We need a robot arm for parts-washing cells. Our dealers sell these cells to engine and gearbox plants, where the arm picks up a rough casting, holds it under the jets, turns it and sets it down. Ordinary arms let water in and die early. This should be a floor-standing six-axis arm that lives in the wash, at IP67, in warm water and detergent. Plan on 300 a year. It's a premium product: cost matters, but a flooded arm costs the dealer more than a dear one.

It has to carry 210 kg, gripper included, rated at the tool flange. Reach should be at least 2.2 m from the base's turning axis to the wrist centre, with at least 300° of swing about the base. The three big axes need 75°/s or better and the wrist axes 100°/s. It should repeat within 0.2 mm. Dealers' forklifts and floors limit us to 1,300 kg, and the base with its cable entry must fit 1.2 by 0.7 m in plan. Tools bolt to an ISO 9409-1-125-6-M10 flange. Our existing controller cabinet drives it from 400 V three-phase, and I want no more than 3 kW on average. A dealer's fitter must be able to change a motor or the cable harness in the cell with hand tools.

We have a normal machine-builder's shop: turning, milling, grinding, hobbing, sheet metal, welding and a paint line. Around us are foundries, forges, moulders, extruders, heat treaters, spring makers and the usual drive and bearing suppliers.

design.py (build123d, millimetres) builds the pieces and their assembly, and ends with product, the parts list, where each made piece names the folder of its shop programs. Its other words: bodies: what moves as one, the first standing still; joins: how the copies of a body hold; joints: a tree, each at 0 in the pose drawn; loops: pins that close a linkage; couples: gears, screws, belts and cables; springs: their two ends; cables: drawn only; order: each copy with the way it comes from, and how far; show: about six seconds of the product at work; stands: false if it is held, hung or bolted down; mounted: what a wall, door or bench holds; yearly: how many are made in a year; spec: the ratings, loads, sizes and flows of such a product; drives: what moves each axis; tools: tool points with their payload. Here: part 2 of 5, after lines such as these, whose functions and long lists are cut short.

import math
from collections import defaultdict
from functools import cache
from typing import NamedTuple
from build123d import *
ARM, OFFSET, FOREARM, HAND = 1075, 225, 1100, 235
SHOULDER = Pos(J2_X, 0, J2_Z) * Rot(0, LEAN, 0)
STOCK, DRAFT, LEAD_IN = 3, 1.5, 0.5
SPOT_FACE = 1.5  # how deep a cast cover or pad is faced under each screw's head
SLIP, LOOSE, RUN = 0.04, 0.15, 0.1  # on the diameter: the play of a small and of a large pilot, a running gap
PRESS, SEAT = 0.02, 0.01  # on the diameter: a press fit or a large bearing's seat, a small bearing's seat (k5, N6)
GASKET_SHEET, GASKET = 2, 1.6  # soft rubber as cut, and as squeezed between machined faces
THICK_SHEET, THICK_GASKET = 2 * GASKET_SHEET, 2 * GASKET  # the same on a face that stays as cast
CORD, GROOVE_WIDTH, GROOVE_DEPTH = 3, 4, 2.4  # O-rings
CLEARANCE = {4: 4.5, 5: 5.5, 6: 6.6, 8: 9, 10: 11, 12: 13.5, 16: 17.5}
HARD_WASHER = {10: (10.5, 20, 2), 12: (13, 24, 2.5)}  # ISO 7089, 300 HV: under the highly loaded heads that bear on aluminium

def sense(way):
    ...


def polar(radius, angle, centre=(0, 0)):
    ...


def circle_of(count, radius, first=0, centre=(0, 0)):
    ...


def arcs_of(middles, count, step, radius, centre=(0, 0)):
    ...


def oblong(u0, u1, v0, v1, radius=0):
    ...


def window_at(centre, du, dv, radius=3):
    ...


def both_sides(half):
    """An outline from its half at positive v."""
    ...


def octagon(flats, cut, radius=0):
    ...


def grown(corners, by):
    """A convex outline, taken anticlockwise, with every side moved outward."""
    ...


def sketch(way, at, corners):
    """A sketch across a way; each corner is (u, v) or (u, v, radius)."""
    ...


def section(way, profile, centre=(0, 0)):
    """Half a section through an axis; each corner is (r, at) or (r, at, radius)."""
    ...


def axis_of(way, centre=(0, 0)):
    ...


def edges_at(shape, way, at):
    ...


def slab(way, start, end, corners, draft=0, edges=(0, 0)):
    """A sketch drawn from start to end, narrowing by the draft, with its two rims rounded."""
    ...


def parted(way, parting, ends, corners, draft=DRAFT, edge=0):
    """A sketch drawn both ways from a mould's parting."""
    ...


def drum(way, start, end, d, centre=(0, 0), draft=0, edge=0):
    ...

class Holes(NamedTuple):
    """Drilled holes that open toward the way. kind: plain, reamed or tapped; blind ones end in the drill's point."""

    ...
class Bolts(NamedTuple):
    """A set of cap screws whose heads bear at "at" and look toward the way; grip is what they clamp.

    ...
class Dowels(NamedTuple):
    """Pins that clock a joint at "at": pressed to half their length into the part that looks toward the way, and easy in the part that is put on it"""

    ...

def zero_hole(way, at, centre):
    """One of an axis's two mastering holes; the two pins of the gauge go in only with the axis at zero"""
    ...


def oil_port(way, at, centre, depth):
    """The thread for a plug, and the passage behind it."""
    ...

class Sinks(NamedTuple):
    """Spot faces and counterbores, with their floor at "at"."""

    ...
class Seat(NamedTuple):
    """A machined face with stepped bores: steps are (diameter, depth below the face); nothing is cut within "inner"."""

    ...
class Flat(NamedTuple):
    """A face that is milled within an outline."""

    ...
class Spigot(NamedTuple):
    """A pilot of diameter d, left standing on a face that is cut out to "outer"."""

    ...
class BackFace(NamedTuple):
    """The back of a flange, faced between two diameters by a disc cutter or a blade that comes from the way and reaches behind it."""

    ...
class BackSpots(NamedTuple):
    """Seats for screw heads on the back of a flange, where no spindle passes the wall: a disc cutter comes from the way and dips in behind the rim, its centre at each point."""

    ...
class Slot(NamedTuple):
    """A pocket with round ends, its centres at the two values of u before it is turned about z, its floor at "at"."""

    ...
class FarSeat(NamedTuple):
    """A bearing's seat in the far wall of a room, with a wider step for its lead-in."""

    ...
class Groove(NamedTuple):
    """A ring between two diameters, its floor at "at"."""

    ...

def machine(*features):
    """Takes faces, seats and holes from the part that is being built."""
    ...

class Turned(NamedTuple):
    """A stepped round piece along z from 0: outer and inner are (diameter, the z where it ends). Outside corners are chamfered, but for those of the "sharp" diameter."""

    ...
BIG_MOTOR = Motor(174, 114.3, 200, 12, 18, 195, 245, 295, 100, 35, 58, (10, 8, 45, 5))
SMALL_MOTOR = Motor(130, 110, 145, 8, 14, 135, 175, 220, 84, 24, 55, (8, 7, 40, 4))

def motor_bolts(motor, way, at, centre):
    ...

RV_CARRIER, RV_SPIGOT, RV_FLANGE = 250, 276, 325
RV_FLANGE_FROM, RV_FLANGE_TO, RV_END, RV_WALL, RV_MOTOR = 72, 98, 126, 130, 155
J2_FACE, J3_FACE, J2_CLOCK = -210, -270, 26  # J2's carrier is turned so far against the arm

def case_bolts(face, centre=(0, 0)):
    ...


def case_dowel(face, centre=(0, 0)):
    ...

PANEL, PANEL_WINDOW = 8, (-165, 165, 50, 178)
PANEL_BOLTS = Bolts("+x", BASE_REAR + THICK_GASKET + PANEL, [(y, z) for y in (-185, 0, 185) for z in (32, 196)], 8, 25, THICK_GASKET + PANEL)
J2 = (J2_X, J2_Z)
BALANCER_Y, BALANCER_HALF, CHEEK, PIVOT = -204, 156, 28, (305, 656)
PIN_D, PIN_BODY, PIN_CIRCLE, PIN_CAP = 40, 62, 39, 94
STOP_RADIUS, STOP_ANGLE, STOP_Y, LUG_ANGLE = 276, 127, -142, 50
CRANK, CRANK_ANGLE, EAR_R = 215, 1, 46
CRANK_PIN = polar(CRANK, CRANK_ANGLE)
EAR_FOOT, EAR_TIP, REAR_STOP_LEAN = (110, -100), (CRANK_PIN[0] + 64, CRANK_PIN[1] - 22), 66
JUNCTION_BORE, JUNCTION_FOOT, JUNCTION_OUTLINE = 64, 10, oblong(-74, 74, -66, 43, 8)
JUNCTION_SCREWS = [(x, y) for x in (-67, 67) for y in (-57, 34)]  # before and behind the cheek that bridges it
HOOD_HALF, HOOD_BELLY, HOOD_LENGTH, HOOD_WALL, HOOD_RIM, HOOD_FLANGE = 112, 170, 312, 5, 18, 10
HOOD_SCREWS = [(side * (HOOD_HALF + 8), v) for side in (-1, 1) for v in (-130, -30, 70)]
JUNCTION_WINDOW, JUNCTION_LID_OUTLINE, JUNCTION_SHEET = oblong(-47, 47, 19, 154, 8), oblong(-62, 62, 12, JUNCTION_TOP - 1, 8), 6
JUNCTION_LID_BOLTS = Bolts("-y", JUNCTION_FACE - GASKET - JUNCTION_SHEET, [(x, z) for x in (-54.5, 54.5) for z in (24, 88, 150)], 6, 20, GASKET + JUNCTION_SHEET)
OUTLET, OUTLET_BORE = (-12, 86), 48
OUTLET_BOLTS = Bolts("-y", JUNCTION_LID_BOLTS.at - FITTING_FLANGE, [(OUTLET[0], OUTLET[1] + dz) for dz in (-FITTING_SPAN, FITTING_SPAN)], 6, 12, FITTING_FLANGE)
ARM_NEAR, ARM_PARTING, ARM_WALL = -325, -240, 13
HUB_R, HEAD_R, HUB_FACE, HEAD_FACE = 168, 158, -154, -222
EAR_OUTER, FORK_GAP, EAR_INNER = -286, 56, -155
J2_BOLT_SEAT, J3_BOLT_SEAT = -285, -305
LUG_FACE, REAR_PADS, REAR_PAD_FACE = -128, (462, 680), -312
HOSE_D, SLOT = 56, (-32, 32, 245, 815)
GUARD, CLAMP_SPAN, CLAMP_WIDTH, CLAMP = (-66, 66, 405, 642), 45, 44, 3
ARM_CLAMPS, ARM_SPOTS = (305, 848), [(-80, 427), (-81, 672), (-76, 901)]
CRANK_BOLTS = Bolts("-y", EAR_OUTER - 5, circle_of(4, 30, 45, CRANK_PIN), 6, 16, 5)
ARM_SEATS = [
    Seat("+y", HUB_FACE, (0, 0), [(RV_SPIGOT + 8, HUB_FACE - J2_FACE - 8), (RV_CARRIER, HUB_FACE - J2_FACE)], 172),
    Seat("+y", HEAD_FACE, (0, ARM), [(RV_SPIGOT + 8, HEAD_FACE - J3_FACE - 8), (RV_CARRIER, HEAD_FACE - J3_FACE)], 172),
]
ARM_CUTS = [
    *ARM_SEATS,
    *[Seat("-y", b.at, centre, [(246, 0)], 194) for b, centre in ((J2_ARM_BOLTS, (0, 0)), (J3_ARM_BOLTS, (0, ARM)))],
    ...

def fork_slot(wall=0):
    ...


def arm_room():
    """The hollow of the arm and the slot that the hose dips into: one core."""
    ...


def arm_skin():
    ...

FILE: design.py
@cache
def arm_body():
    """The arm before its cores are taken out."""
    with BuildPart() as arm:
        add(arm_skin())
        ear = [EAR_FOOT, (*EAR_TIP, EAR_R), (CRANK_PIN[0] + 30, CRANK_PIN[1] + 56, EAR_R), (80, 125)]
        add(parted("y", ARM_PARTING, (EAR_OUTER - STOCK, EAR_INNER), ear, edge=4))
        lug = [polar(160, 90 + LUG_ANGLE), (*polar(308, 90 + LUG_ANGLE), 5), (*polar(318, 90 + LUG_ANGLE - 10), 10), (-120, 290), (-100, 150)]
        add(parted("y", ARM_PARTING, (ARM_PARTING - 8, -156), lug, edge=4))
        add(slab("y", -162, LUG_FACE, [(*polar(240, 90 + LUG_ANGLE - 0.6), 5), (*polar(305, 90 + LUG_ANGLE - 0.5), 5), (*polar(314, 90 + LUG_ANGLE - 9), 10), (*polar(240, 90 + LUG_ANGLE - 14), 10)], DRAFT, (0, 4)))
        add([slab("y", ARM_PARTING, REAR_PAD_FACE, oblong(80, 121, z - 18, z + 18, 8), 3, (0, 4)) for z in REAR_PADS])
        add([drum("y", ARM_NEAR - 1, ARM_NEAR + 1.5, 24, p, 15) for p in ARM_SPOTS], mode=Mode.SUBTRACT)
        for seat, centre, mouth in ((J2_BOLT_SEAT, (0, 0), 144), (J3_BOLT_SEAT, (0, ARM), 133)):
            revolve(section("y", [(0, ARM_NEAR - 1), (mouth, ARM_NEAR - 1), (126, seat - STOCK, 3), (0, seat - STOCK)], centre), axis_of("y", centre), mode=Mode.SUBTRACT)
    return arm.part


def fork_room():
    with BuildPart() as room:
        add(fork_slot())
        add(drum("y", ARM_NEAR, 0, 2 * HUB_R + 4), mode=Mode.SUBTRACT)
    return room.part


def hub_room(k):
    """The cored bore for a reducer, with the oil pocket in its floor."""
    seat, floor = ARM_SEATS[k], (J2_BOLT_SEAT + 27, J3_BOLT_SEAT + 25)[k]
    return seat.core().fuse(drum("y", seat.at, floor, 180, seat.centre, 3, 5))


@cache
def lower_arm_casting():
    with BuildPart() as arm:
        add(arm_body())
        add([arm_room(), fork_room(), hub_room(0), hub_room(1)], mode=Mode.SUBTRACT)
    return arm.part


def make_lower_arm():
    with BuildPart() as arm:
        add(lower_arm_casting())
        machine(*ARM_CUTS)
    return arm.part


# ---------------------------------------------------------------- elbow housing, in the elbow's frame
FRONT, MOTOR_WALL, REAR = -240, -110, 110
LEFT, RIGHT, TOP, BOTTOM, CASE_WALL = -153, 160, 372, -174, 8
TUBE_AXIS, TUBE_FLANGE, TUBE_PILOT = (0, OFFSET), 280, 140
WRIST_MODULE, WRIST_TEETH = 2.5, {4: (27, 45), 5: (27, 45), 6: (32, 40)}  # pinion, wheel
MOTOR_ANGLES = {4: -51.5, 5: 42.5, 6: 137.5}
WRIST_MOTORS = {axis: polar(WRIST_MODULE * sum(WRIST_TEETH[axis]) / 2, a, TUBE_AXIS) for axis, a in MOTOR_ANGLES.items()}
PINION_ROOM = {axis: WRIST_MODULE * (pinion + 2) + 6 for axis, (pinion, _) in WRIST_TEETH.items()}
J3_CASE_FACE, J3_MOTOR_FACE = J3_FACE + RV_FLANGE_TO, J3_FACE + RV_MOTOR
HOSE_SOCKET, SOCKET_TOP, SOCKET_BORE, GEAR_TOP, GEAR_WALL = (-172, -115), 128, 66, 342, 12
MOTOR_PAD, GROMMET = 63, 26  # the grommet's length in the socket, where a ledge stops it
SOCKET_END, LINES_ASIDE = 62, 12  # under the socket a hollow runs out in the left wall, and the lines lean away from it
ELBOW_CLAMP, CLAMP_PAD = (-122, 294), LEFT - 5
SIDE_LID = [(-144, -142, 16), (-96, BOTTOM + 2, 20), (-26, BOTTOM + 2, 20), (REAR - 2, -98, 20), (REAR - 2, 126, 20), (-144, 126, 20)]
SIDE_WINDOW = [(-123, -128, 10), (-88, -151, 10), (-32, -151, 10), (92, -82, 10), (92, 104, 20), (-123, 104, 20)]
REAR_LID = [(LEFT + 1, 176, 16), (-44, 56, 20), (RIGHT - 2, 56, 24), (RIGHT - 2, TOP, 43), (LEFT + 1, TOP, 43)]
REAR_WINDOW = [(-137, 198, 16), (-30, 77, 16), (137, 77, 22), (137, 353, 20), (-137, 353, 20)]
# The forearm's side moment reaches the J3 boss through the left wall and the posts beside the two openings,
# so that wall is as thick as the boss and coved into it, and the openings' corners at the posts are as round as the motors' flanges let them be
J3_WALL, J3_COVE, SIDE_HAUNCH, REAR_HAUNCH = J3_MOTOR_FACE - 16, 10, 45, 60
SIDE_OPENING = [(x, z, SIDE_HAUNCH if z > 0 else r) for x, z, r in SIDE_WINDOW]
REAR_OPENING = [(y, z, REAR_HAUNCH if y > 0 and z < OFFSET else r) for y, z, r in REAR_WINDOW]
LID_FLANGE, LID_WALL, SIDE_LID_DEPTH, REAR_LID_DEPTH = 8.5, 4, 78, 16
LID_GRIP = LID_FLANGE - SPOT_FACE + GASKET

TUBE_RIM, TUBE_CIRCLE = 17, 117
TUBE_GRIP = TUBE_RIM + HARD_WASHER[12][2]
TUBE_BOLTS = Bolts("-x", FRONT - TUBE_GRIP, circle_of(12, TUBE_CIRCLE, 15, TUBE_AXIS), 12, 40, TUBE_GRIP)
# Three of these holes lie in line with the motors' openings, and run through for the fixture's screws
TUBE_THROUGH = [polar(TUBE_CIRCLE, a, TUBE_AXIS) for a in (45, 135, 315)]
TUBE_THREADS = [TUBE_BOLTS._replace(points=[p for p in TUBE_BOLTS.points if p not in TUBE_THROUGH]).tapped(), TUBE_BOLTS._replace(points=TUBE_THROUGH).tapped(through=40)]
TUBE_DOWEL, J3_CASE_DOWEL = Dowels("-x", FRONT, [polar(TUBE_CIRCLE, 0, TUBE_AXIS)]), case_dowel(J3_FACE)
ELBOW_CLAMP_BOLTS = Bolts("-y", CLAMP_PAD - CLAMP, [(ELBOW_CLAMP[0], ELBOW_CLAMP[1] + dz) for dz in (-CLAMP_SPAN, CLAMP_SPAN)], 6, 16, CLAMP)
# The threads for the user's equipment are blind: a thick wall keeps them from the motors' room.
FRONT_PADS, SIDE_PAD = [(46, 122, -4, 24), (-92, -50, -62, -30)], (-118, -26, 186, 224)
FRONT_SCREWS = Bolts("-x", FRONT + 2, [(y, 10) for y in (60, 84, 108)] + [(-80, -50), (-62, -42)], 8, 10, 0)
LUG_SCREWS = [Bolts("+z", GEAR_TOP + 12, [(-203, -99)], 8, 10, 0), Bolts("+z", GEAR_TOP + 32, [(-200, -20), (-200, 50)], 8, 10, 0)]
J3_CASE_BOLTS = case_bolts(J3_FACE)
J3_MOTOR_BOLTS = motor_bolts(BIG_MOTOR, "+y", J3_MOTOR_FACE, (0, 0))
WRIST_MOTOR_BOLTS = {axis: motor_bolts(SMALL_MOTOR, "+x", MOTOR_WALL, centre) for axis, centre in WRIST_MOTORS.items()}
SIDE_LID_BOLTS = Bolts("+y", RIGHT + LID_GRIP, [(-135, -115), (-135, 0), (-131, 113), (-15, 117), (94, 112), (96, -94), (25, -133), (-60, -163)], 6, 20, LID_GRIP)
REAR_LID_BOLTS = Bolts("+x", REAR + LID_GRIP, [(-105, 364), (0, 364), (110, 364), (149, 300), (149, 220), (149, 144), (138, 68), (55, 65), (-28, 65), (-84, 119), (-141, 180), (-146, 275)], 6, 20, LID_GRIP)
ELBOW_PLUGS = [Holes("+z", GEAR_TOP, [(-180, 0)], 12, GEAR_WALL, "tapped"), Holes("+y", 122, [(-141, 134)], 12, GEAR_WALL, "tapped")]  # fill, drain
AIR_OUTLETS = Holes("+y", RIGHT - 2, [(-195, 10), (-195, 45)], 12, 20, "tapped")
ELBOW_RELIEF = Holes("+y", RIGHT, [(-190, -35)], 32, 22, "tapped")
# The lower box and the roof have their draft from the parting at y = 0.
ELBOW_DRAFT, RIDGE = 1.05, 3
RISER_PAD = -TUBE_FLANGE / 2 - 1
ELBOW_SIDE = [(FRONT + 8, -88, 14), (-96, BOTTOM, 24), (-25, BOTTOM, 24), (REAR - 5, -100, 20), (REAR - 5, 122, 10), (FRONT + 8, 122, 10)]
GEAR_CASE = [(-84, 100, 0), (122, 100, 0), (122, GEAR_TOP, 40), (-118, GEAR_TOP, 40), (-118, 262, 30), (-84, 215, 30)]
UPPER_ROOM_FROM, INNER_PAD = 96, (-118, 12, 96, 224)  # the pad fills the nook before the J3 boss, so that the upper core draws


def motor_pad(y, z):
    return oblong(y - MOTOR_PAD, y + MOTOR_PAD, z - MOTOR_PAD, z + MOTOR_PAD, 24)


WRIST_MOTOR_PADS = [Flat("+x", MOTOR_WALL, grown(motor_pad(*centre), 1)) for centre in WRIST_MOTORS.values()]
WRIST_MOTOR_SEATS = [Seat("+x", MOTOR_WALL, centre, [(SMALL_MOTOR.pilot, 6)], PINION_ROOM[axis] - 2) for axis, centre in WRIST_MOTORS.items()]
ELBOW_SEATS = [
    Seat("-x", FRONT, TUBE_AXIS, [(TUBE_FLANGE + 8, 0), (TUBE_PILOT + 2 * GROOVE_WIDTH, GROOVE_DEPTH), (TUBE_PILOT, 8)], 120),
    Seat("-y", J3_CASE_FACE, (0, 0), [(RV_FLANGE + 12, 0), (RV_SPIGOT, RV_WALL - RV_FLANGE_TO)], BIG_MOTOR.pilot - 10),
    Seat("+y", J3_MOTOR_FACE, (0, 0), [(BIG_MOTOR.pilot, 32)], BIG_MOTOR.pilot - 8),
    *WRIST_MOTOR_SEATS,
]
J3_MOTOR_PAD = Flat("+y", J3_MOTOR_FACE, oblong(-88, 88, -88, 88, 25))
ELBOW_CUTS = [
    Flat("+x", REAR, grown(REAR_LID, 5)),
    Flat("+y", RIGHT, grown(SIDE_LID, 5)),
    J3_MOTOR_PAD,
    Sinks("+y", RIGHT, ELBOW_RELIEF.points, 50, STOCK + 1),
    *WRIST_MOTOR_PADS,
    *ELBOW_SEATS,
    *TUBE_THREADS,
    *[b.tapped() for b in (J3_CASE_BOLTS, *WRIST_MOTOR_BOLTS.values())],
    J3_MOTOR_BOLTS.tapped(through=RV_MOTOR - RV_WALL),
    SIDE_LID_BOLTS.tapped(),
    REAR_LID_BOLTS.tapped(),
    *[b.tapped() for b in (FRONT_SCREWS, ELBOW_CLAMP_BOLTS, *LUG_SCREWS)],
    Holes("-y", LEFT - 2, [(x, 205) for x in range(-104, -39, 16)], 6, 10, "tapped", True),
    TUBE_DOWEL.tight(),
    J3_CASE_DOWEL.tight(),
    zero_hole("+z", (RV_FLANGE + 6) / 2, (0, LEFT - 11)),
    Holes("-x", FRONT + 7, [(-85, 58), (-100, 38), (117, 72), (120, -50)], 5, 6, "tapped", True, 1),
    Holes("-y", LEFT, [(-205, 101), (-152, 101), (-55, 170), (-2, 183), (-110, 135)], 5, 6, "tapped", True),
    AIR_OUTLETS,
    ELBOW_RELIEF,
    *ELBOW_PLUGS,
]


@cache
def elbow_housing_casting():
    root = (RV_FLANGE + 5) / 2  # of the J3 boss
    inside = [(FRONT + 26, -89, 8), (-93, BOTTOM + 8, 16), (-27, BOTTOM + 8, 16), (REAR - 14, -97, 12), (REAR - 14, 30, 30), (REAR - 20, 56, 30), (REAR - 20, UPPER_ROOM_FROM, 8), (FRONT + 26, UPPER_ROOM_FROM, 8)]
    with BuildPart() as housing:
        add([slab("y", 0, end, grown(ELBOW_SIDE, RIDGE), ELBOW_DRAFT, (0, edge)) for end, edge in ((LEFT, 9), (RIGHT - 2, 7))])
        add(slab("x", MOTOR_WALL - 20, REAR - 2, [(LEFT, 100), (RIGHT - 2, 100), (RIGHT - 2, TOP - 1, 45), (0, TOP + RIDGE - 1, 300), (LEFT, TOP - 1, 45)], edges=(7, 0)))
        add(slab("x", FRONT + 10, MOTOR_WALL - 10, GEAR_CASE))
        add(drum("x", FRONT + 30, FRONT - STOCK, TUBE_FLANGE, TUBE_AXIS))
        add(slab("y", RISER_PAD + 12, RISER_PAD, oblong(FRONT + 1, FRONT + 29, OFFSET - 45, OFFSET + 45, 3)))  # a flat for the riser
        add(drum("y", LEFT + 10, J3_CASE_FACE - STOCK, RV_FLANGE + 7, draft=DRAFT))
        with BuildPart():
            revolve(section("y", [(root, LEFT - J3_COVE), (root, LEFT, J3_COVE), (root + J3_COVE, LEFT), (root, LEFT + 2), (root - 2, LEFT)]), Axis.Y)
            add(slab("y", LEFT + 2, J3_CASE_FACE, grown(ELBOW_SIDE, -9.5)), mode=Mode.INTERSECT)
        add([slab("y", RIGHT - 10, RIGHT + STOCK, grown(SIDE_LID, 0.3), DRAFT), drum("y", RIGHT - 4, RIGHT + STOCK, 48, ELBOW_RELIEF.points[0], 3)])
        add(slab("x", REAR - 10, REAR + STOCK, REAR_LID))
        add([drum("z", 100, SOCKET_TOP, SOCKET_BORE + 9, HOSE_SOCKET, edge=2), slab("z", 100, SOCKET_TOP - 2, window_at((HOSE_SOCKET[0], HOSE_SOCKET[1] + 18), SOCKET_BORE / 2 + 4, 18, 0))])
        add([slab("x", FRONT + 12, FRONT_SCREWS.at, oblong(*pad, 6)) for pad in FRONT_PADS])
        add(slab("y", LEFT + 1, LEFT - 2, oblong(*SIDE_PAD, 6), 3))
        add(slab("y", LEFT + 20, CLAMP_PAD, window_at(ELBOW_CLAMP, CLAMP_WIDTH / 2 + 2, CLAMP_SPAN + 15, 6), DRAFT))
        add([slab("z", 318, GEAR_TOP + 12, oblong(x - 13, x + 13, -112, -86, 8), edges=(0, 3)) for x in (-203, -155)])
        add([drum("z", GEAR_TOP - 5, LUG_SCREWS[1].at, 24, p, 3, 2) for p in LUG_SCREWS[1].points])
        with BuildPart(mode=Mode.SUBTRACT):
            add(slab("y", J3_WALL, RIGHT - 22, inside, edges=(6, 0)))
            add(slab("x", MOTOR_WALL - 4, REAR - 20, [(LEFT + CASE_WALL, 70), (RIGHT - 19, 70), (RIGHT - 19, TOP - CASE_WALL, 40), (LEFT + CASE_WALL, TOP - CASE_WALL, 40)]))
            add(slab("x", FRONT + 34, MOTOR_WALL - 14, [(y, z, max(r, 10)) for y, z, r in grown(GEAR_CASE, -GEAR_WALL)], edges=(6, 6)))
            add(slab("y", RIGHT - 30, RIGHT + 10, SIDE_OPENING))
            add(slab("x", REAR - 30, REAR + 10, REAR_OPENING))
            add([drum("z", SOCKET_TOP - GROMMET, SOCKET_TOP + 1, SOCKET_BORE, HOSE_SOCKET), drum("z", SOCKET_TOP, SOCKET_END, HOSE_D + 2, HOSE_SOCKET, edge=24)])
        add(slab("y", LEFT + 4, J3_WALL, oblong(*INNER_PAD)))
        add(drum("y", LEFT + 4, J3_WALL, 2 * root, edge=4))
        add(slab("y", J3_MOTOR_FACE - 20, J3_MOTOR_FACE + STOCK, grown(J3_MOTOR_PAD.corners, -1)))
        add([slab("x", MOTOR_WALL - 22, MOTOR_WALL + STOCK, motor_pad(*centre)) for centre in WRIST_MOTORS.values()])
        add([drum("x", MOTOR_WALL - 6, MOTOR_WALL - 30, 20, p) for b in WRIST_MOTOR_BOLTS.values() for p in b.points if math.dist(p, TUBE_AXIS) > 100])
        add([drum("y", RIGHT - 4, RIGHT - 24, 16, p) for p in SIDE_LID_BOLTS.points[5:]])
        add(drum("x", FRONT - 10, MOTOR_WALL - 13, 126, TUBE_AXIS), mode=Mode.SUBTRACT)
        add([drum("x", FRONT + (27 if axis == 4 else 40), MOTOR_WALL + 10, PINION_ROOM[axis], centre) for axis, centre in WRIST_MOTORS.items()], mode=Mode.SUBTRACT)
        add([seat.core() for seat in ELBOW_SEATS], mode=Mode.SUBTRACT)
    return housing.part


def make_elbow_housing():
    with BuildPart() as housing:
        add(elbow_housing_casting())
        machine(*ELBOW_CUTS)
    return housing.part


# ---------------------------------------------------------------- covers over the motors
def hood_section(length, belly, inset):
    half, cut = HOOD_HALF - inset - length * math.tan(math.radians(DRAFT)), 24
    corners = [(half, inset - belly, 9), (half, half - cut, 9), (half - cut, half, 9)]
    return sketch("z", length, [*corners, *[(-u, v, r) for u, v, r in reversed(corners)]]).outer_wire()


HOOD_OUTLINE = oblong(-HOOD_HALF - HOOD_RIM, HOOD_HALF + HOOD_RIM, -HOOD_BELLY - HOOD_RIM, HOOD_HALF + HOOD_RIM, 24)
# The glands sit in a plate over a hand hole. It is part of the harness: the plugs pass the hole, and are pushed home through it
HATCH, HATCH_OUTLINE, HATCH_WINDOW, GLAND_SHEET = -HOOD_BELLY - 6, oblong(-68, 68, 14, 118, 8), oblong(-48, 48, 30, 102, 12), 8
HATCH_BOLTS = Bolts("-y", HATCH - GASKET - GLAND_SHEET, [(u, z) for u in (-58, 58) for z in (24, 108)], 6, 20, GASKET + GLAND_SHEET)
HOOD_GLANDS = Holes("-y", HATCH_BOLTS.at, [(-26, 52), (26, 52)], 32, GLAND_SHEET, "tapped")
GLANDS, LEADS = ("Cable gland", "Encoder cable gland"), (12, 8)  # each insert is of the size of its cable, power or encoder
HOOD_PURGE = HOOD_GLANDS._replace(points=[(0, 84)], d=12)
HOOD_PLUG = Holes("+x", HOOD_HALF - 3.5, [(-76, 136)], 8, HOOD_WALL + 1, "tapped")  # for the leak test
HOOD_SPOTS = BackSpots("-z", HOOD_FLANGE - SPOT_FACE, [(u + math.copysign(19, u), v) for u, v in HOOD_SCREWS], 50, 4)
HOOD_CUTS = [Flat("-z", 0, grown(HOOD_OUTLINE, 5)), Flat("-y", HATCH, oblong(-82, 82, HOOD_FLANGE + 1, 134, 10)), HOOD_SPOTS, Holes("+z", HOOD_FLANGE, HOOD_SCREWS, CLEARANCE[6], HOOD_FLANGE), HATCH_BOLTS.tapped(through=16), HOOD_PLUG]


@cache
def motor_hood_casting():
    rows = [(-STOCK, HOOD_BELLY), (112, HOOD_BELLY - 3), (HOOD_LENGTH, 100)]
    with BuildPart() as hood:
        add(Solid.make_loft([hood_section(*row, 0) for row in rows], ruled=True))
        fillet(edges_at(hood.part, "z", HOOD_LENGTH), 6)
        add(slab("z", -STOCK, HOOD_FLANGE, HOOD_OUTLINE, 2))
        add(slab("z", 0, 122, oblong(-72, 72, HATCH - STOCK - 1, -150, 6), 1))
        add(Solid.make_loft([hood_section(*row, HOOD_WALL) for row in (*rows[:2], (HOOD_LENGTH - HOOD_WALL, 101))], ruled=True), mode=Mode.SUBTRACT)
        add(slab("y", HATCH - 10, -140, HATCH_WINDOW), mode=Mode.SUBTRACT)
    return hood.part


def make_motor_hood():
    with BuildPart() as hood:
        add(motor_hood_casting())
        machine(*HOOD_CUTS)
    return hood.part


def lid_casting(way, face, outline, window, depth):
    """A flanged tub that stands on the gasket over a window."""
    with BuildPart() as lid:
        add(slab(way, face - STOCK, face + LID_FLANGE, outline, 2))
        add(slab(way, face - STOCK, face + depth, grown(window, LID_WALL - 1), 5, (0, 5)))
        add(slab(way, face - STOCK, face + depth - LID_WALL - 1, grown(window, -1.5), 5, (0, 2)), mode=Mode.SUBTRACT)
    return lid.part


SIDE_LID_CUTS = [Flat("-y", RIGHT + GASKET, grown(SIDE_LID, 5)), SIDE_LID_BOLTS.sunk(SPOT_FACE), SIDE_LID_BOLTS.clear(LID_FLANGE - SPOT_FACE)]
REAR_LID_CUTS = [Flat("-x", REAR + GASKET, grown(REAR_LID, 5)), REAR_LID_BOLTS.sunk(SPOT_FACE), REAR_LID_BOLTS.clear(LID_FLANGE - SPOT_FACE)]


@cache
def side_lid_casting():
    with BuildPart() as lid:
        add(lid_casting("y", RIGHT + GASKET, SIDE_LID, SIDE_WINDOW, SIDE_LID_DEPTH))
    return lid.part


@cache
def rear_lid_casting():
    with BuildPart() as lid:
        add(lid_casting("x", REAR + GASKET, REAR_LID, REAR_WINDOW, REAR_LID_DEPTH))
    return lid.part


def make_side_lid():
    with BuildPart() as lid:
        add(side_lid_casting())
        machine(*SIDE_LID_CUTS)
    return lid.part


def make_rear_lid():
    with BuildPart() as lid:
        add(rear_lid_casting())
        machine(*REAR_LID_CUTS)
    return lid.part


# ---------------------------------------------------------------- forearm, in the tube's frame: +x runs from the J5 axis back to the elbow
J4_FACE, J4_CASE_TO, J4_END, J4_CARRIER, J4_CASE, J4_SPIGOT = 226, 280, 304, 186, 224, 160
TUBE_BACK, TUBE_R, TUBE_WALL = FOREARM + FRONT, 66, 9
TUBE_PADS, UNDER_PAD = [(428, 93), (570, 90), (712, 90)], (591, -TUBE_R - 8)  # x, height
TUBE_PAD_SCREWS = [Bolts("+z", top, [(x, -18), (x, 18)], 10, 12, 0) for x, top in TUBE_PADS]
J4_CASE_CIRCLE, J4_CASE_GRIP = 102, 43
J4_CASE_BOLTS = Bolts("-x", J4_CASE_TO - J4_CASE_GRIP, circle_of(16, J4_CASE_CIRCLE, 11.25), 8, 60, J4_CASE_GRIP)
J4_CASE_DOWEL = Dowels("-x", J4_CASE_TO, [polar(J4_CASE_CIRCLE, 45)], 8)
TUBE_FLANGE_HOLES = Holes("+x", TUBE_BACK, circle_of(12, TUBE_CIRCLE, 15), CLEARANCE[12], TUBE_RIM)
RETAINER_BOLTS = Bolts("+x", TUBE_BACK + 3, circle_of(4, 49, 45), 5, 12, 3)
# A seal at each end of the J4 shaft keeps the tube dry, and parts the elbow's oil from J4's
TUBE_SEAL, TUBE_SEALS_AT, TUBE_THROAT = (55, 72, 8), (J4_END + 2, TUBE_BACK - 26), 62
FOREARM_SEATS = [
    Seat("-x", J4_CASE_TO, (0, 0), [(J4_CASE + 6, 0), (J4_SPIGOT, TUBE_SEALS_AT[0] - J4_CASE_TO), (TUBE_SEAL[1], TUBE_SEALS_AT[0] + TUBE_SEAL[2] - J4_CASE_TO)], TUBE_THROAT - 4),
    Seat("+x", TUBE_BACK + 6, (0, 0), [(TUBE_PILOT + 10, 0), (TUBE_PILOT - 18, 6), (80 - PRESS, 22), (TUBE_SEAL[1], TUBE_BACK + 6 - TUBE_SEALS_AT[1])], TUBE_THROAT - 4),
]
TUBE_SPIGOT = Spigot("+x", TUBE_BACK, (0, 0), TUBE_PILOT - LOOSE, TUBE_FLANGE + 8, 6)
TUBE_BACK_FACE = BackFace("+x", TUBE_BACK - TUBE_RIM, 2 * TUBE_CIRCLE - 27, TUBE_FLANGE + 8)  # flat, where the heads lie in the cone
FOREARM_CUTS = [
    *FOREARM_SEATS,
    TUBE_SPIGOT,
    TUBE_BACK_FACE,
    J4_CASE_BOLTS.tapped(through=24),
    TUBE_FLANGE_HOLES,
    RETAINER_BOLTS.tapped(),
    J4_CASE_DOWEL.tight(),
    Dowels("-x", TUBE_BACK, [(TUBE_CIRCLE, 0)]).easy(),
    zero_hole("+z", 114, (J4_CASE_TO + 8, 0)),
    *[b.sunk(SPOT_FACE) for b in TUBE_PAD_SCREWS],
    *[b.tapped() for b in TUBE_PAD_SCREWS],
]


@cache
def forearm_casting():
    front, back, rim, throat = J4_CASE_TO - STOCK, TUBE_BACK + STOCK, TUBE_BACK - TUBE_RIM - STOCK, TUBE_THROAT / 2
    outside = [(114, front), (114, 297, 3), (91, 303, 8), (87, 312, 16), (72, 342, 16), (72, 392, 8), (TUBE_R, 404, 20), (TUBE_R, 735, 200), (76, 785, 40), (100, 826, 20), (103, rim - 3), (TUBE_FLANGE / 2, rim + 1, 2), (TUBE_FLANGE / 2, back), (TUBE_PILOT / 2 + STOCK, back), (TUBE_PILOT / 2 + STOCK, back + 6)]
    inside = [(throat, back + 6), (throat, TUBE_BACK - 32, 3), (66, TUBE_BACK - 40, 12), (66, 790, 30), (TUBE_R - TUBE_WALL, 735, 100), (TUBE_R - TUBE_WALL, 404), (60, 326, 10), (throat, 320, 3), (throat, front)]
    with BuildPart() as tube:
        revolve(section("x", [(0, front), *outside, (0, back + 6)]), Axis.X)
        add([slab("z", 48, top + SPOT_FACE, oblong(x - 16, x + 16, -34, 34, 14), 4, (0, 2)) for x, top in TUBE_PADS])
        add(slab("z", -58, UNDER_PAD[1], window_at((UNDER_PAD[0], 0), 14, 16, 8), 4, (0, 2)))
        revolve(section("x", [(0, back + 6), *inside, (0, front)]), Axis.X, mode=Mode.SUBTRACT)
        add([seat.core() for seat in FOREARM_SEATS], mode=Mode.SUBTRACT)
    return tube.part


def make_forearm():
    with BuildPart() as tube:
        add(forearm_casting())
        machine(*FOREARM_CUTS)
    return tube.part


# ---------------------------------------------------------------- wrist body, between J4 and J5
NECK_R, DRUM_R, NECK_BLEND, WRIST_FLANGE, WRIST_LEFT = 54, 57, 20, 185, -57
J5_BACK, J5_FACE, J5_RING_FROM, J5_RING_TO, J5_CASE_TO = 86, 118, 134, 176, 208
J5_CARRIER, J5_SPIGOT, J5_CASE, J5_CARRIER_CIRCLE, J5_CASE_CIRCLE = 156, 168, 206, 65, 94
SLEEVE_D, SLEEVE_FLANGE, SLEEVE_FROM = 80, 112, 54
# The group at the top has three screws only, so that a straight driver passes the J5 drum.
J4_CARRIER_CIRCLE, J4_GRIP = 80, J4_FACE - WRIST_FLANGE + HARD_WASHER[10][2]
J4_CARRIER_BOLTS = Bolts("-x", J4_FACE - J4_GRIP, arcs_of((150, 270), 6, 15, J4_CARRIER_CIRCLE) + arcs_of([72], 3, 15, J4_CARRIER_CIRCLE), 10, 60, J4_GRIP)
# These go in from outside, through the reducer's carrier, where a straight driver reaches them
J5_CARRIER_BOLTS = Bolts("+y", J5_FACE + 70, arcs_of((60, 180, 300), 5, 17, J5_CARRIER_CIRCLE), 10, 90, 70)
J4_CARRIER_DOWEL, J5_CARRIER_DOWEL = Dowels("+x", J4_FACE, [(J4_CARRIER_CIRCLE, 0)]), Dowels("+y", J5_FACE, [(J5_CARRIER_CIRCLE, 0)])
# The seat of the bearing and the seal on the left is bored from the right, with the reducer's pilot, so that they are in line
J5_FAR_BORE, J5_FAR_BEARING, J5_FAR_SEAL = 72, -51, -51.5
J5_FAR_SEAT = FarSeat("+y", -36, J5_FAR_BORE - PRESS, 20)
INDEX, INDEX_FACE, INDEX_SHEET = (207, 0), -99, 2
INDEX_BOLTS = Bolts("-y", INDEX_FACE - INDEX_SHEET, [(INDEX[0], z) for z in (-25, 25)], 4, 10, INDEX_SHEET)
WRIST_PLUG = Holes("-z", -NECK_R - 1, [(88, 0)], 12, 15, "tapped")
WRIST_SEATS = [
    Seat("+x", J4_FACE, (0, 0), [(J4_CARRIER + 18, 0), (SLEEVE_FLANGE, 7), (SLEEVE_D, 48)], SLEEVE_D - 8),
    Seat("+y", J5_FACE, (0, 0), [(J5_CARRIER + 14, 0), (80 - PRESS, 20), (75.5, 28)], 66),
]
WRIST_CUTS = [
    *WRIST_SEATS,
    BackFace("+x", WRIST_FLANGE, 2 * J4_CARRIER_CIRCLE - 22, J4_CARRIER + 18),
    Holes("+x", J4_FACE, J4_CARRIER_BOLTS.points, CLEARANCE[10], J4_FACE - WRIST_FLANGE),
    J5_FAR_SEAT,
    J5_CARRIER_BOLTS.tapped(),
    J4_CARRIER_DOWEL.tight(),
    J5_CARRIER_DOWEL.tight(),
    INDEX_BOLTS.tapped(),
    zero_hole("+z", 96.5, (J4_FACE - 14, 0)),
    zero_hole("+x", 79.5, (J5_FACE - 11, 0)),
    WRIST_PLUG,
]


@cache
def wrist_body_casting():
    overrun = WRIST_LEFT - NECK_BLEND  # the blend between neck and drum runs out over the drum's end
    with BuildPart() as body:
        revolve(section("x", [(0, 0), (NECK_R, 0), (NECK_R, 140, 70), (66, WRIST_FLANGE - 5.5, 4), (94, WRIST_FLANGE - 2, 3), (98, J4_FACE + STOCK), (0, J4_FACE + STOCK)]), Axis.X)
        revolve(section("y", [(0, overrun), (DRUM_R, overrun), (DRUM_R, J5_BACK - 3, 3), (79, J5_BACK, 3), (80, J5_FACE + STOCK), (0, J5_FACE + STOCK)]), Axis.Y)
        fillet(body.edges().filter_by(GeomType.BSPLINE), NECK_BLEND)
        add(drum("y", overrun, WRIST_LEFT, 3 * DRUM_R), mode=Mode.SUBTRACT)
        fillet(edges_at(body.part, "y", WRIST_LEFT), 2)
        add(drum("z", -40, WRIST_PLUG.at, 34, WRIST_PLUG.points[0], 3, 2))
        add(slab("y", -85, INDEX_FACE, window_at(INDEX, 12, 34, 4), DRAFT))
        add(drum("x", 0, J4_FACE - 42, 84, edge=4), mode=Mode.SUBTRACT)
        add(drum("y", J5_FAR_SEAT.at, J5_FACE - 27, 80, edge=2), mode=Mode.SUBTRACT)
        add([drum("y", 40, J5_FACE, 68), drum("y", WRIST_LEFT, -30, J5_FAR_BORE - 8), drum("y", WRIST_LEFT, WRIST_LEFT + 6, J5_FAR_BORE + 3, draft=45)], mode=Mode.SUBTRACT)
        add([seat.core() for seat in WRIST_SEATS], mode=Mode.SUBTRACT)
    return body.part


def make_wrist_body():
    with BuildPart() as body:
        add(wrist_body_casting())
        machine(*WRIST_CUTS)
    return body.part


# ---------------------------------------------------------------- bend housing, between J5 and J6
SPUR_MODULE, SPUR_TEETH = 2.5, 22
IDLER_X = -SPUR_MODULE * SPUR_TEETH
CROSS_X = 2 * IDLER_X
J6_SEAT, J6_FACE, J6_CARRIER, J6_SPIGOT, WEB_HALF = -165, 18 - HAND, 124, 130, 74
J6_SEAT_DEPTH, J6_FLOOR = 18, 4  # the floor stands between the seat and the oil room
CASE_INNER, CASE_FLOOR, CASE_FACE, SIDE_COVER = -60, -70, -100, 6
CROSS_NOSE, CROSS_SLEEVE_D, CROSS_FLANGE = 50, 52, 72
CASE_OUTLINE = [(-160, -60, 22), (52, -60, 44), (52, 60, 44), (-160, 60, 22)]
CASE_POCKET = oblong(CROSS_X - 38, 38, -38, 38, 38)
J6_OUTLINE = octagon(182, 34, 14)
J6_CASE_BOLTS = Bolts("-x", J6_SEAT - 16, arcs_of((45, 135, 225, 315), 2, 24, 90), 10, 35, 16)
J5_COVER_SHEET = 6
J5_CASE_BOLTS = Bolts("+y", J5_CASE_TO + J5_COVER_SHEET, circle_of(12, J5_CASE_CIRCLE, 15), 10, 60, J5_CASE_TO + J5_COVER_SHEET - J5_RING_TO)
J5_CASE_DOWEL, J6_CASE_DOWEL = Dowels("+y", J5_RING_TO, [(-J5_CASE_CIRCLE, 0)], 8), Dowels("-x", J6_SEAT, [(79, 0)], 8)
COVER_BOLTS = Bolts("-y", CASE_FACE - GASKET - SIDE_COVER, both_sides([(22, 43), (-60, 51), (-143, 42)]), 6, 20, GASKET + SIDE_COVER)
# The sleeve on the J5 axis is the hand's second trunnion, and has a screw in each of its holes; the other carries only its gears
CROSS_BOLTS = [Bolts("-y", CASE_FLOOR - 6, circle_of(count, 31, 45, (x, 0)), 4, 14, 6) for x, count in ((0, 12), (CROSS_X, 4))]
IDLER_BOLTS = CROSS_BOLTS[0]._replace(points=circle_of(4, 14, 45, (IDLER_X, 0)))
HAND_SEATS = [
    Seat("-x", J6_SEAT, (0, 0), [(J6_SPIGOT, J6_SEAT_DEPTH)], 54),
    Seat("+y", J5_RING_TO, (0, 0), [(J5_CASE + 10, 0), (J5_SPIGOT, J5_RING_TO - J5_RING_FROM + STOCK + 1)], J5_SPIGOT - 8),
    Seat("-y", CASE_FLOOR, (CROSS_X, 0), [(CROSS_SLEEVE_D, 58)]),
]
# The sleeve on the J5 axis floats in its bore: the wrist body's bearing centres it before its screws are tightened
SLEEVE_BORE = Holes("-y", CASE_FLOOR, [(0, 0)], CROSS_SLEEVE_D + 0.5, CASE_INNER - CASE_FLOOR, "reamed", above=STOCK)
J5_FIXTURE_HOLES = Holes("+y", J5_RING_TO, circle_of(2, J5_CASE_CIRCLE, 90), 8, J5_RING_TO - J5_RING_FROM)
J6_PORTS = [oil_port(way, sense(way) * WEB_HALF, (-126, 78), 46) for way in ("+z", "-z")]  # fill and drain of J6's reducer and mitre gears
HAND_CUTS = [
    Flat("-x", J6_SEAT, oblong(-100, 100, -100, 100, 10)),
    Flat("-y", CASE_FACE, grown(CASE_OUTLINE, 5)),
    Slot("-y", CASE_FLOOR, (CROSS_X, 0), 76, CASE_FLOOR - CASE_FACE),
    *HAND_SEATS,
    SLEEVE_BORE,
    Holes("-y", CASE_FLOOR, [(IDLER_X, 0)], 12, 10, "reamed"),
    J6_CASE_BOLTS.tapped(),
    J5_CASE_BOLTS.tapped(),
    COVER_BOLTS.tapped(),
    *[b.tapped(through=CASE_INNER - CASE_FLOOR) for b in (CROSS_BOLTS[0], IDLER_BOLTS)],
    CROSS_BOLTS[1].tapped(),
    J5_FIXTURE_HOLES,
    J5_CASE_DOWEL.tight(),
    *[holes for port in J6_PORTS for holes in port],
    J6_CASE_DOWEL.tight(),
    zero_hole("+x", J5_CASE / 2 + 1, (J5_RING_TO - 20, 0)),
]

@cache
def bend_housing_casting():
    with BuildPart() as hand:
        add(slab("x", J6_SEAT - STOCK, J6_SEAT + 25, J6_OUTLINE, edges=(0, 3)))
        add(slab("y", CASE_INNER - 4, 72, [(J6_SEAT + 20, -78), (CROSS_X + 46, 0, 34), (J6_SEAT + 20, 78)]))
        add(slab("y", CASE_INNER, CASE_FACE - STOCK, CASE_OUTLINE, edges=(3, 0)))
        add(slab("z", -WEB_HALF, WEB_HALF, [(J6_SEAT + 4, 58), (-86, 58), (-86, J5_RING_TO - 4), (-108, J5_RING_TO - 4, 12), (J6_SEAT + 4, 92, 16)]))
        add(drum("y", J5_RING_TO + STOCK, J5_RING_FROM, J5_CASE + 2, edge=4))
        add(slab("y", J5_RING_FROM, J5_RING_TO - 4, [(-106, -72, 8), (-42, -92), (-42, 92), (-106, 72, 8)]))
        add([drum("y", CASE_INNER - 1, CASE_INNER + 4, 10, p) for p in CROSS_BOLTS[1].points])
        add(drum("x", J6_SEAT, CROSS_X - 6, 56, edge=4), mode=Mode.SUBTRACT)
        add(slab("y", -16, 96, both_sides([(CROSS_X + 10, 10, 10), (CROSS_X - 12, 32, 10), (J6_SEAT + J6_SEAT_DEPTH + J6_FLOOR, 32, 6)]), edges=(0, 5)), mode=Mode.SUBTRACT)
        add(slab("y", CASE_FLOOR - STOCK, CASE_FACE - 10, grown(CASE_POCKET, -STOCK)), mode=Mode.SUBTRACT)
        add([seat.core() for seat in HAND_SEATS], mode=Mode.SUBTRACT)
    return hand.part


def make_bend_housing():
    with BuildPart() as hand:
        add(bend_housing_casting())
        machine(*HAND_CUTS)
    return hand.part


# ---------------------------------------------------------------- balancer: z runs from the pivot to the crank pin
CRANK_AT = (SHOULDER * Pos(CRANK_PIN[0], BALANCER_Y, CRANK_PIN[1])).position
PIN_SPAN = math.hypot(CRANK_AT.X - PIVOT[0], CRANK_AT.Z - PIVOT[1])
SHORTEST_SPAN = math.dist(J2, PIVOT) - CRANK
BALANCER = Pos(PIVOT[0], BALANCER_Y, PIVOT[1]) * Rot(0, math.degrees(math.atan2(CRANK_AT.X - PIVOT[0], CRANK_AT.Z - PIVOT[1])), 0)
SHELL_R, SHELL_BORE, SHELL_FRONT, SHELL_REAR, PLATE_FRONT = 140, 260, 242, -212, 302
SHELL_END, ROD_BODY, DISC_BOSS, EYE_REACH = 12, 477, 20, 80
# The shell lies between the shoulders of its two pins, clear of the cheeks. The bronze shim on each is picked from a set, to leave 0.2
SHELL_HALF, SHIM_ROOM, CUP_SUNK = BALANCER_HALF - 4, 2, 1
DISC_AT = PIN_SPAN - EYE_REACH - ROD_BODY - DISC_BOSS
END_OUTLINE = [(*p, 24) for p in circle_of(8, 154, 22.5)]
END_BOLTS = Bolts("+z", SHELL_FRONT + 36, circle_of(8, 140, 22.5), 8, 50, 36)
PRESS_SCREWS = Bolts("+z", PLATE_FRONT, [polar(88, a) for a in (-23, -55)], 12, 16, 0)  # they close the threads that hold the plate in the preloading press
BUSH_BOLTS = Bolts("+z", PLATE_FRONT + 10, circle_of(4, 36, 45), 6, 20, 10)
CAP_BOLTS = Bolts("-z", SHELL_REAR - 6, circle_of(4, 52, 45), 6, 16, 6)
NEEDLE_D = 47  # drawn-cup needle bearing HK4020
PIVOT_BORE = Holes("-y", -SHELL_HALF, [(0, 0)], NEEDLE_D, 2 * SHELL_HALF, "reamed", above=STOCK)
SHELL_SCREWS = Bolts("+x", SHELL_R + 9, [(y, 165) for y in (-20, 20)], 8, 10, 0)
SHELL_CUTS = [
    Seat("+z", SHELL_FRONT, (0, 0), [(310, 0)], SHELL_BORE - 4),
    *[Sinks(way, sense(way) * SHELL_HALF, [(0, 0)], 90, STOCK + 1) for way in ("-y", "+y")],
    PIVOT_BORE,
    END_BOLTS.tapped(),
    CAP_BOLTS.tapped(through=SHELL_END),
    SHELL_SCREWS.tapped(),
]


@cache
def balancer_shell_casting():
    with BuildPart() as shell:
        revolve(section("z", [(0, SHELL_REAR), (72, SHELL_REAR), (SHELL_R, SHELL_REAR + 14, 34), (SHELL_R, SHELL_FRONT), (0, SHELL_FRONT)]), Axis.Z)
        add(slab("z", SHELL_FRONT - 28, SHELL_FRONT + STOCK, END_OUTLINE, edges=(2, 0)))
        add([drum("y", side * 110, side * (SHELL_HALF + STOCK), 88, draft=4, edge=2) for side in (-1, 1)])
        add(slab("x", SHELL_R - 10, SHELL_SCREWS.at, window_at((0, SHELL_SCREWS.points[0][1]), 36, 16, 8), 4))
        revolve(section("z", [(0, SHELL_REAR - 1), (38, SHELL_REAR - 1), (38, SHELL_REAR + SHELL_END), (70, SHELL_REAR + SHELL_END), (SHELL_BORE / 2, SHELL_REAR + 22, 24), (SHELL_BORE / 2, SHELL_FRONT + 10), (0, SHELL_FRONT + 10)]), Axis.Z, mode=Mode.SUBTRACT)
    return shell.part


def make_balancer_shell():
    with BuildPart() as shell:
        add(balancer_shell_casting())
        machine(*SHELL_CUTS)
    return shell.part


BALANCER_ROD, ROD_THREAD, DISC, BUSH_D, EYE_WIDTH = 40, 24, 12, 50, 50
# Together 47 N/mm: 10.8 kN at the dead centre, and at full reach 20.6 kN on an arm of 213, which takes 4400 of J2's 9100 N m.
# With 210 kg and the forearm stretched out, J2 is left with 4750 N m at most to the front and 4970 over its back, and its brake holds 1.5 times that.
# With the curvature factor the bars work between 350 and 710 MPa, over a range of 340 at most, and none of them can buckle between its seats.
# They are 51CrV4, ground at the ends, shot-peened and preset
OUTER_SPRING, MIDDLE_SPRING, INNER_SPRING = (21, 246, 7.75, 700), (17, 193, 10, 680), (13, 148, 13.25, 680)  # wire, outer diameter, active coils, free length
# Each end of each spring sits in a ring of its own. That keeps 5.5 between the springs and 7 to the shell, of which their swelling takes 1.4
SPRING_SEAT, SEAT_DEPTH, SEAT_PLAY = 285, 10, 1.5
SPRING_RINGS = [(outer - 2 * wire - SEAT_PLAY, outer + SEAT_PLAY) for wire, outer, *_ in (OUTER_SPRING, MIDDLE_SPRING, INNER_SPRING)]
SPRING_FITTED = SPRING_SEAT - DISC_AT
NUT_SUNK = 14
ROD_TAIL, ROD_NOSE = DISC + DISC_BOSS - NUT_SUNK + 24, 36
ROD = Turned([(ROD_THREAD, ROD_TAIL), (BALANCER_ROD - 0.06, ROD_TAIL + ROD_BODY), (ROD_THREAD, ROD_TAIL + ROD_BODY + ROD_NOSE)], chamfer=1)
ROD_THREADS = [(ROD_THREAD, 3, 0, 28), (ROD_THREAD, 3, ROD.length - ROD_NOSE + 6, ROD.length)]
SPRING_DISC = Turned([(216, DISC / 2), (OUTER_SPRING[1] - 2, DISC), (SPRING_RINGS[0][0], DISC + SEAT_DEPTH), (SPRING_RINGS[2][0], DISC + DISC_BOSS)], [(60, NUT_SUNK), (ROD_THREAD + 0.5, DISC + DISC_BOSS)])
DISC_GROOVES = [Groove("+z", DISC, *diameters, SEAT_DEPTH) for diameters in SPRING_RINGS[1:]]
DISC_VENTS = Holes("+z", SPRING_DISC.length, circle_of(4, 44), 9, SPRING_DISC.length)  # the air passes them as the disc moves
PLATE_BORE = Holes("+z", PLATE_FRONT, [(0, 0)], BUSH_D, PLATE_FRONT - SPRING_SEAT + SEAT_DEPTH, "reamed", above=STOCK)
END_SINKS, BUSH_THREADS = END_BOLTS.sunk(PLATE_FRONT - END_BOLTS.at), BUSH_BOLTS.tapped(through=PLATE_BORE.depth)
PLATE_CUTS = [
    Seat("-z", SHELL_FRONT, (0, 0), [(310, 0)], SHELL_BORE - 8),
    *[Groove("-z", SPRING_SEAT, *diameters, SEAT_DEPTH) for diameters in SPRING_RINGS],
    Sinks("+z", PLATE_FRONT, [(0, 0)], 96, STOCK + 1),
    END_SINKS,
    PLATE_BORE,
    END_BOLTS.clear(),
    BUSH_THREADS,
    PRESS_SCREWS.tapped(through=PLATE_FRONT - SPRING_SEAT),
]
ROD_SEAL = (BALANCER_ROD, 50, 7)
ROD_BUSH = Turned([(BUSH_D - SLIP, 60), (90, 70)], [(BALANCER_ROD, 70 - ROD_SEAL[2]), (ROD_SEAL[1], 70)])
ROD_BUSH_HOLES = Holes("+z", ROD_BUSH.length, BUSH_BOLTS.points, CLEARANCE[6], BUSH_BOLTS.grip)
EYE_THREAD = Holes("-z", -EYE_REACH, [(0, 0)], ROD_THREAD, ROD_NOSE + 5, "tapped", True)
EYE_BORE = Holes("-y", -EYE_WIDTH / 2, [(0, 0)], NEEDLE_D, EYE_WIDTH, "reamed", above=STOCK)
EYE_CUTS = [
    *[Sinks(way, sense(way) * EYE_WIDTH / 2, [(0, 0)], 80, STOCK + 1) for way in ("-y", "+y")],
    Sinks("-z", -EYE_REACH, [(0, 0)], 56, STOCK + 1),
    EYE_BORE,
    EYE_THREAD,
    Holes("-z", -EYE_REACH, [(0, 0)], ROD_THREAD + 1, 7, blind=True),
]
PIVOT_SHIM, PIN_SHOULDER = (PIN_D + 0.1, 60, SHIM_ROOM - 0.2), SHIM_ROOM + CUP_SUNK + 20
PIN_REACH = BALANCER_HALF + CHEEK - SHELL_HALF + CUP_SUNK + 20
PIVOT_PIN = Turned([(PIN_D - PRESS, PIN_SHOULDER), (PIN_BODY - PRESS, PIN_REACH), (PIN_CAP, PIN_REACH + 4)])
PIVOT_PIN_HOLES = Holes("+z", PIVOT_PIN.length, circle_of(6, PIN_CIRCLE, 30), CLEARANCE[8], 4)
CRANK_SHAFT = Turned([(PIN_D - PRESS, EAR_INNER - EAR_OUTER), (76, EAR_INNER - EAR_OUTER + CRANK_BOLTS.grip)])
CRANK_SHAFT_HOLES = Holes("+z", CRANK_SHAFT.length, circle_of(4, 30, 45), CLEARANCE[6], CRANK_BOLTS.grip)


def turned_piece(shape, *cuts):
    with BuildPart() as piece:
        revolve(shape.sketch(), Axis.Z)
        machine(*cuts)
    return piece.part


@cache
def balancer_plate_casting():
    with BuildPart() as plate:
        add(slab("z", SHELL_FRONT - STOCK, PLATE_FRONT, END_OUTLINE, 2, (0, 18)))
        add(drum("z", PLATE_FRONT - 2, PLATE_FRONT + STOCK, 94, draft=5))
        add(drum("z", SHELL_FRONT - STOCK, SPRING_SEAT - SEAT_DEPTH, SHELL_BORE - 2, draft=2, edge=3), mode=Mode.SUBTRACT)
    return plate.part


def make_balancer_plate():
    with BuildPart() as plate:
        add(balancer_plate_casting())
        machine(*PLATE_CUTS)
    return plate.part


@cache
def rod_eye_casting():
    with BuildPart() as eye:
        add(parted("y", 0, (-30, 30), oblong(-30, 30, -EYE_REACH - STOCK, 0)))
        add(drum("z", -20, -EYE_REACH - STOCK - 1, 48), mode=Mode.INTERSECT)
        add([drum("y", 0, side * (EYE_WIDTH / 2 + STOCK), 74, draft=DRAFT) for side in (-1, 1)])
    return eye.part


def make_rod_eye():
    with BuildPart() as eye:
        add(rod_eye_casting())
        machine(*EYE_CUTS)
    return eye.part


def make_balancer_rod():
    return turned_piece(ROD)


def make_spring_disc():
    return turned_piece(SPRING_DISC, *DISC_GROOVES, DISC_VENTS)


def make_rod_bush():
    return turned_piece(ROD_BUSH, ROD_BUSH_HOLES)


def make_pivot_pin():
    return turned_piece(PIVOT_PIN, PIVOT_PIN_HOLES)


def make_crank_pin():
    return turned_piece(CRANK_SHAFT, CRANK_SHAFT_HOLES)


def coil(wire, outer, *_):
    return turned_piece(Turned([(outer, SPRING_FITTED)], [(outer - 2 * wire, SPRING_FITTED)], 0))


def make_outer_spring():
    return coil(*OUTER_SPRING)


def make_middle_spring():
    """Wound the other hand, so that it can't lock with its neighbours"""
    return coil(*MIDDLE_SPRING)


def make_inner_spring():
    return coil(*INNER_SPRING)


# ---------------------------------------------------------------- plates and gaskets, each lying on z = 0
class Plate(NamedTuple):
    """An outline with its windows and cut holes (d, points); "drilled" are made afterwards."""

    thickness: float
    outline: list
    windows: list = []
    holes: list = []
    drilled: list = []


def round_outline(d):
    return oblong(-d / 2, d / 2, -d / 2, d / 2, d / 2)


def plate_piece(plate):
    with BuildPart() as piece:
        extrude(sketch("z", 0, plate.outline), plate.thickness, dir=(0, 0, 1))
        for window in plate.windows:
            extrude(sketch("z", 0, window), plate.thickness, dir=(0, 0, 1), mode=Mode.SUBTRACT)
        machine(*[Holes("+z", plate.thickness, points, d, plate.thickness) for d, points in plate.holes], *plate.drilled)
    return piece.part


def gasket(outline, window, points, size, thickness=GASKET_SHEET):
    return Plate(thickness, outline, [window], [(CLEARANCE[size], points)])


def around(centre, du, dv):
    return [(centre[0] + a * du, centre[1] + b * dv) for a in (-1, 1) for b in (-1, 1)]


PANEL_OUTLINE = oblong(-200, 200, 18, 210, 8)
SOCKETS, SOCKET_CUT, SOCKET_HOLES = [(-125, 114), (-60, 114)], (17.5, 41), (16, 51.5)  # 16B industrial connector housing
SOCKET_DEPTH, CORD_GRIP = 20, 24
BATTERY, BATTERY_CUT, BATTERY_HOLES = (105, 114), (38, 38), (44, 44)
AIR_INLETS, PURGE_INLET, RELIEF, EARTH = [(30, 70), (30, 100)], (-12, 100), (10, 150), (-20, 64)
LUG, LOCK_WASHER = 1, (6.4, 11, 0.7)
SOCKET_SCREWS = [p for centre in SOCKETS for p in around(centre, *SOCKET_HOLES)] + around(BATTERY, *BATTERY_HOLES)
CONNECTOR_PLATE = Plate(
    PANEL,
    PANEL_OUTLINE,
    [*[window_at(centre, *SOCKET_CUT) for centre in SOCKETS], window_at(BATTERY, *BATTERY_CUT)],
    [(CLEARANCE[8], PANEL_BOLTS.points)],
    [Holes("+z", PANEL, points, size, PANEL, "tapped") for size, points in ((4, SOCKET_SCREWS), (12, AIR_INLETS), (10, [PURGE_INLET]), (32, [RELIEF]), (6, [EARTH]))],
)
PANEL_GASKET = gasket(PANEL_OUTLINE, oblong(*PANEL_WINDOW, 15), PANEL_BOLTS.points, 8, THICK_SHEET)
HOOD_GASKET = gasket(HOOD_OUTLINE, oblong(-HOOD_HALF + HOOD_WALL, HOOD_HALF - HOOD_WALL, HOOD_WALL - HOOD_BELLY, HOOD_HALF - HOOD_WALL, 30), HOOD_SCREWS, 6)
SIDE_GASKET = gasket(SIDE_LID, SIDE_WINDOW, SIDE_LID_BOLTS.points, 6)
HATCH_GASKET = gasket(HATCH_OUTLINE, HATCH_WINDOW, HATCH_BOLTS.points, 6)
GLAND_PLATE = Plate(GLAND_SHEET, HATCH_OUTLINE, [], [(CLEARANCE[6], HATCH_BOLTS.points)], [holes._replace(way="+z", at=GLAND_SHEET) for holes in (HOOD_GLANDS, HOOD_PURGE)])
JUNCTION_LID = Plate(JUNCTION_SHEET, JUNCTION_LID_OUTLINE, [], [(CLEARANCE[6], JUNCTION_LID_BOLTS.points), (OUTLET_BORE, [OUTLET])], [Holes("+z", JUNCTION_SHEET, OUTLET_BOLTS.points, 6, JUNCTION_SHEET, "tapped")])
JUNCTION_LID_GASKET = gasket(JUNCTION_LID_OUTLINE, JUNCTION_WINDOW, JUNCTION_LID_BOLTS.points, 6)
JUNCTION_GASKET = gasket(JUNCTION_OUTLINE, round_outline(JUNCTION_BORE), JUNCTION_SCREWS, 6, THICK_SHEET)
J5_PLUG = Holes("+z", J5_COVER_SHEET, [(0, 0)], 8, J5_COVER_SHEET, "tapped")
J5_COVER = Plate(J5_COVER_SHEET, round_outline(J5_CASE), drilled=[Holes("+z", J5_COVER_SHEET, J5_CASE_BOLTS.points, CLEARANCE[10], J5_COVER_SHEET), J5_PLUG])
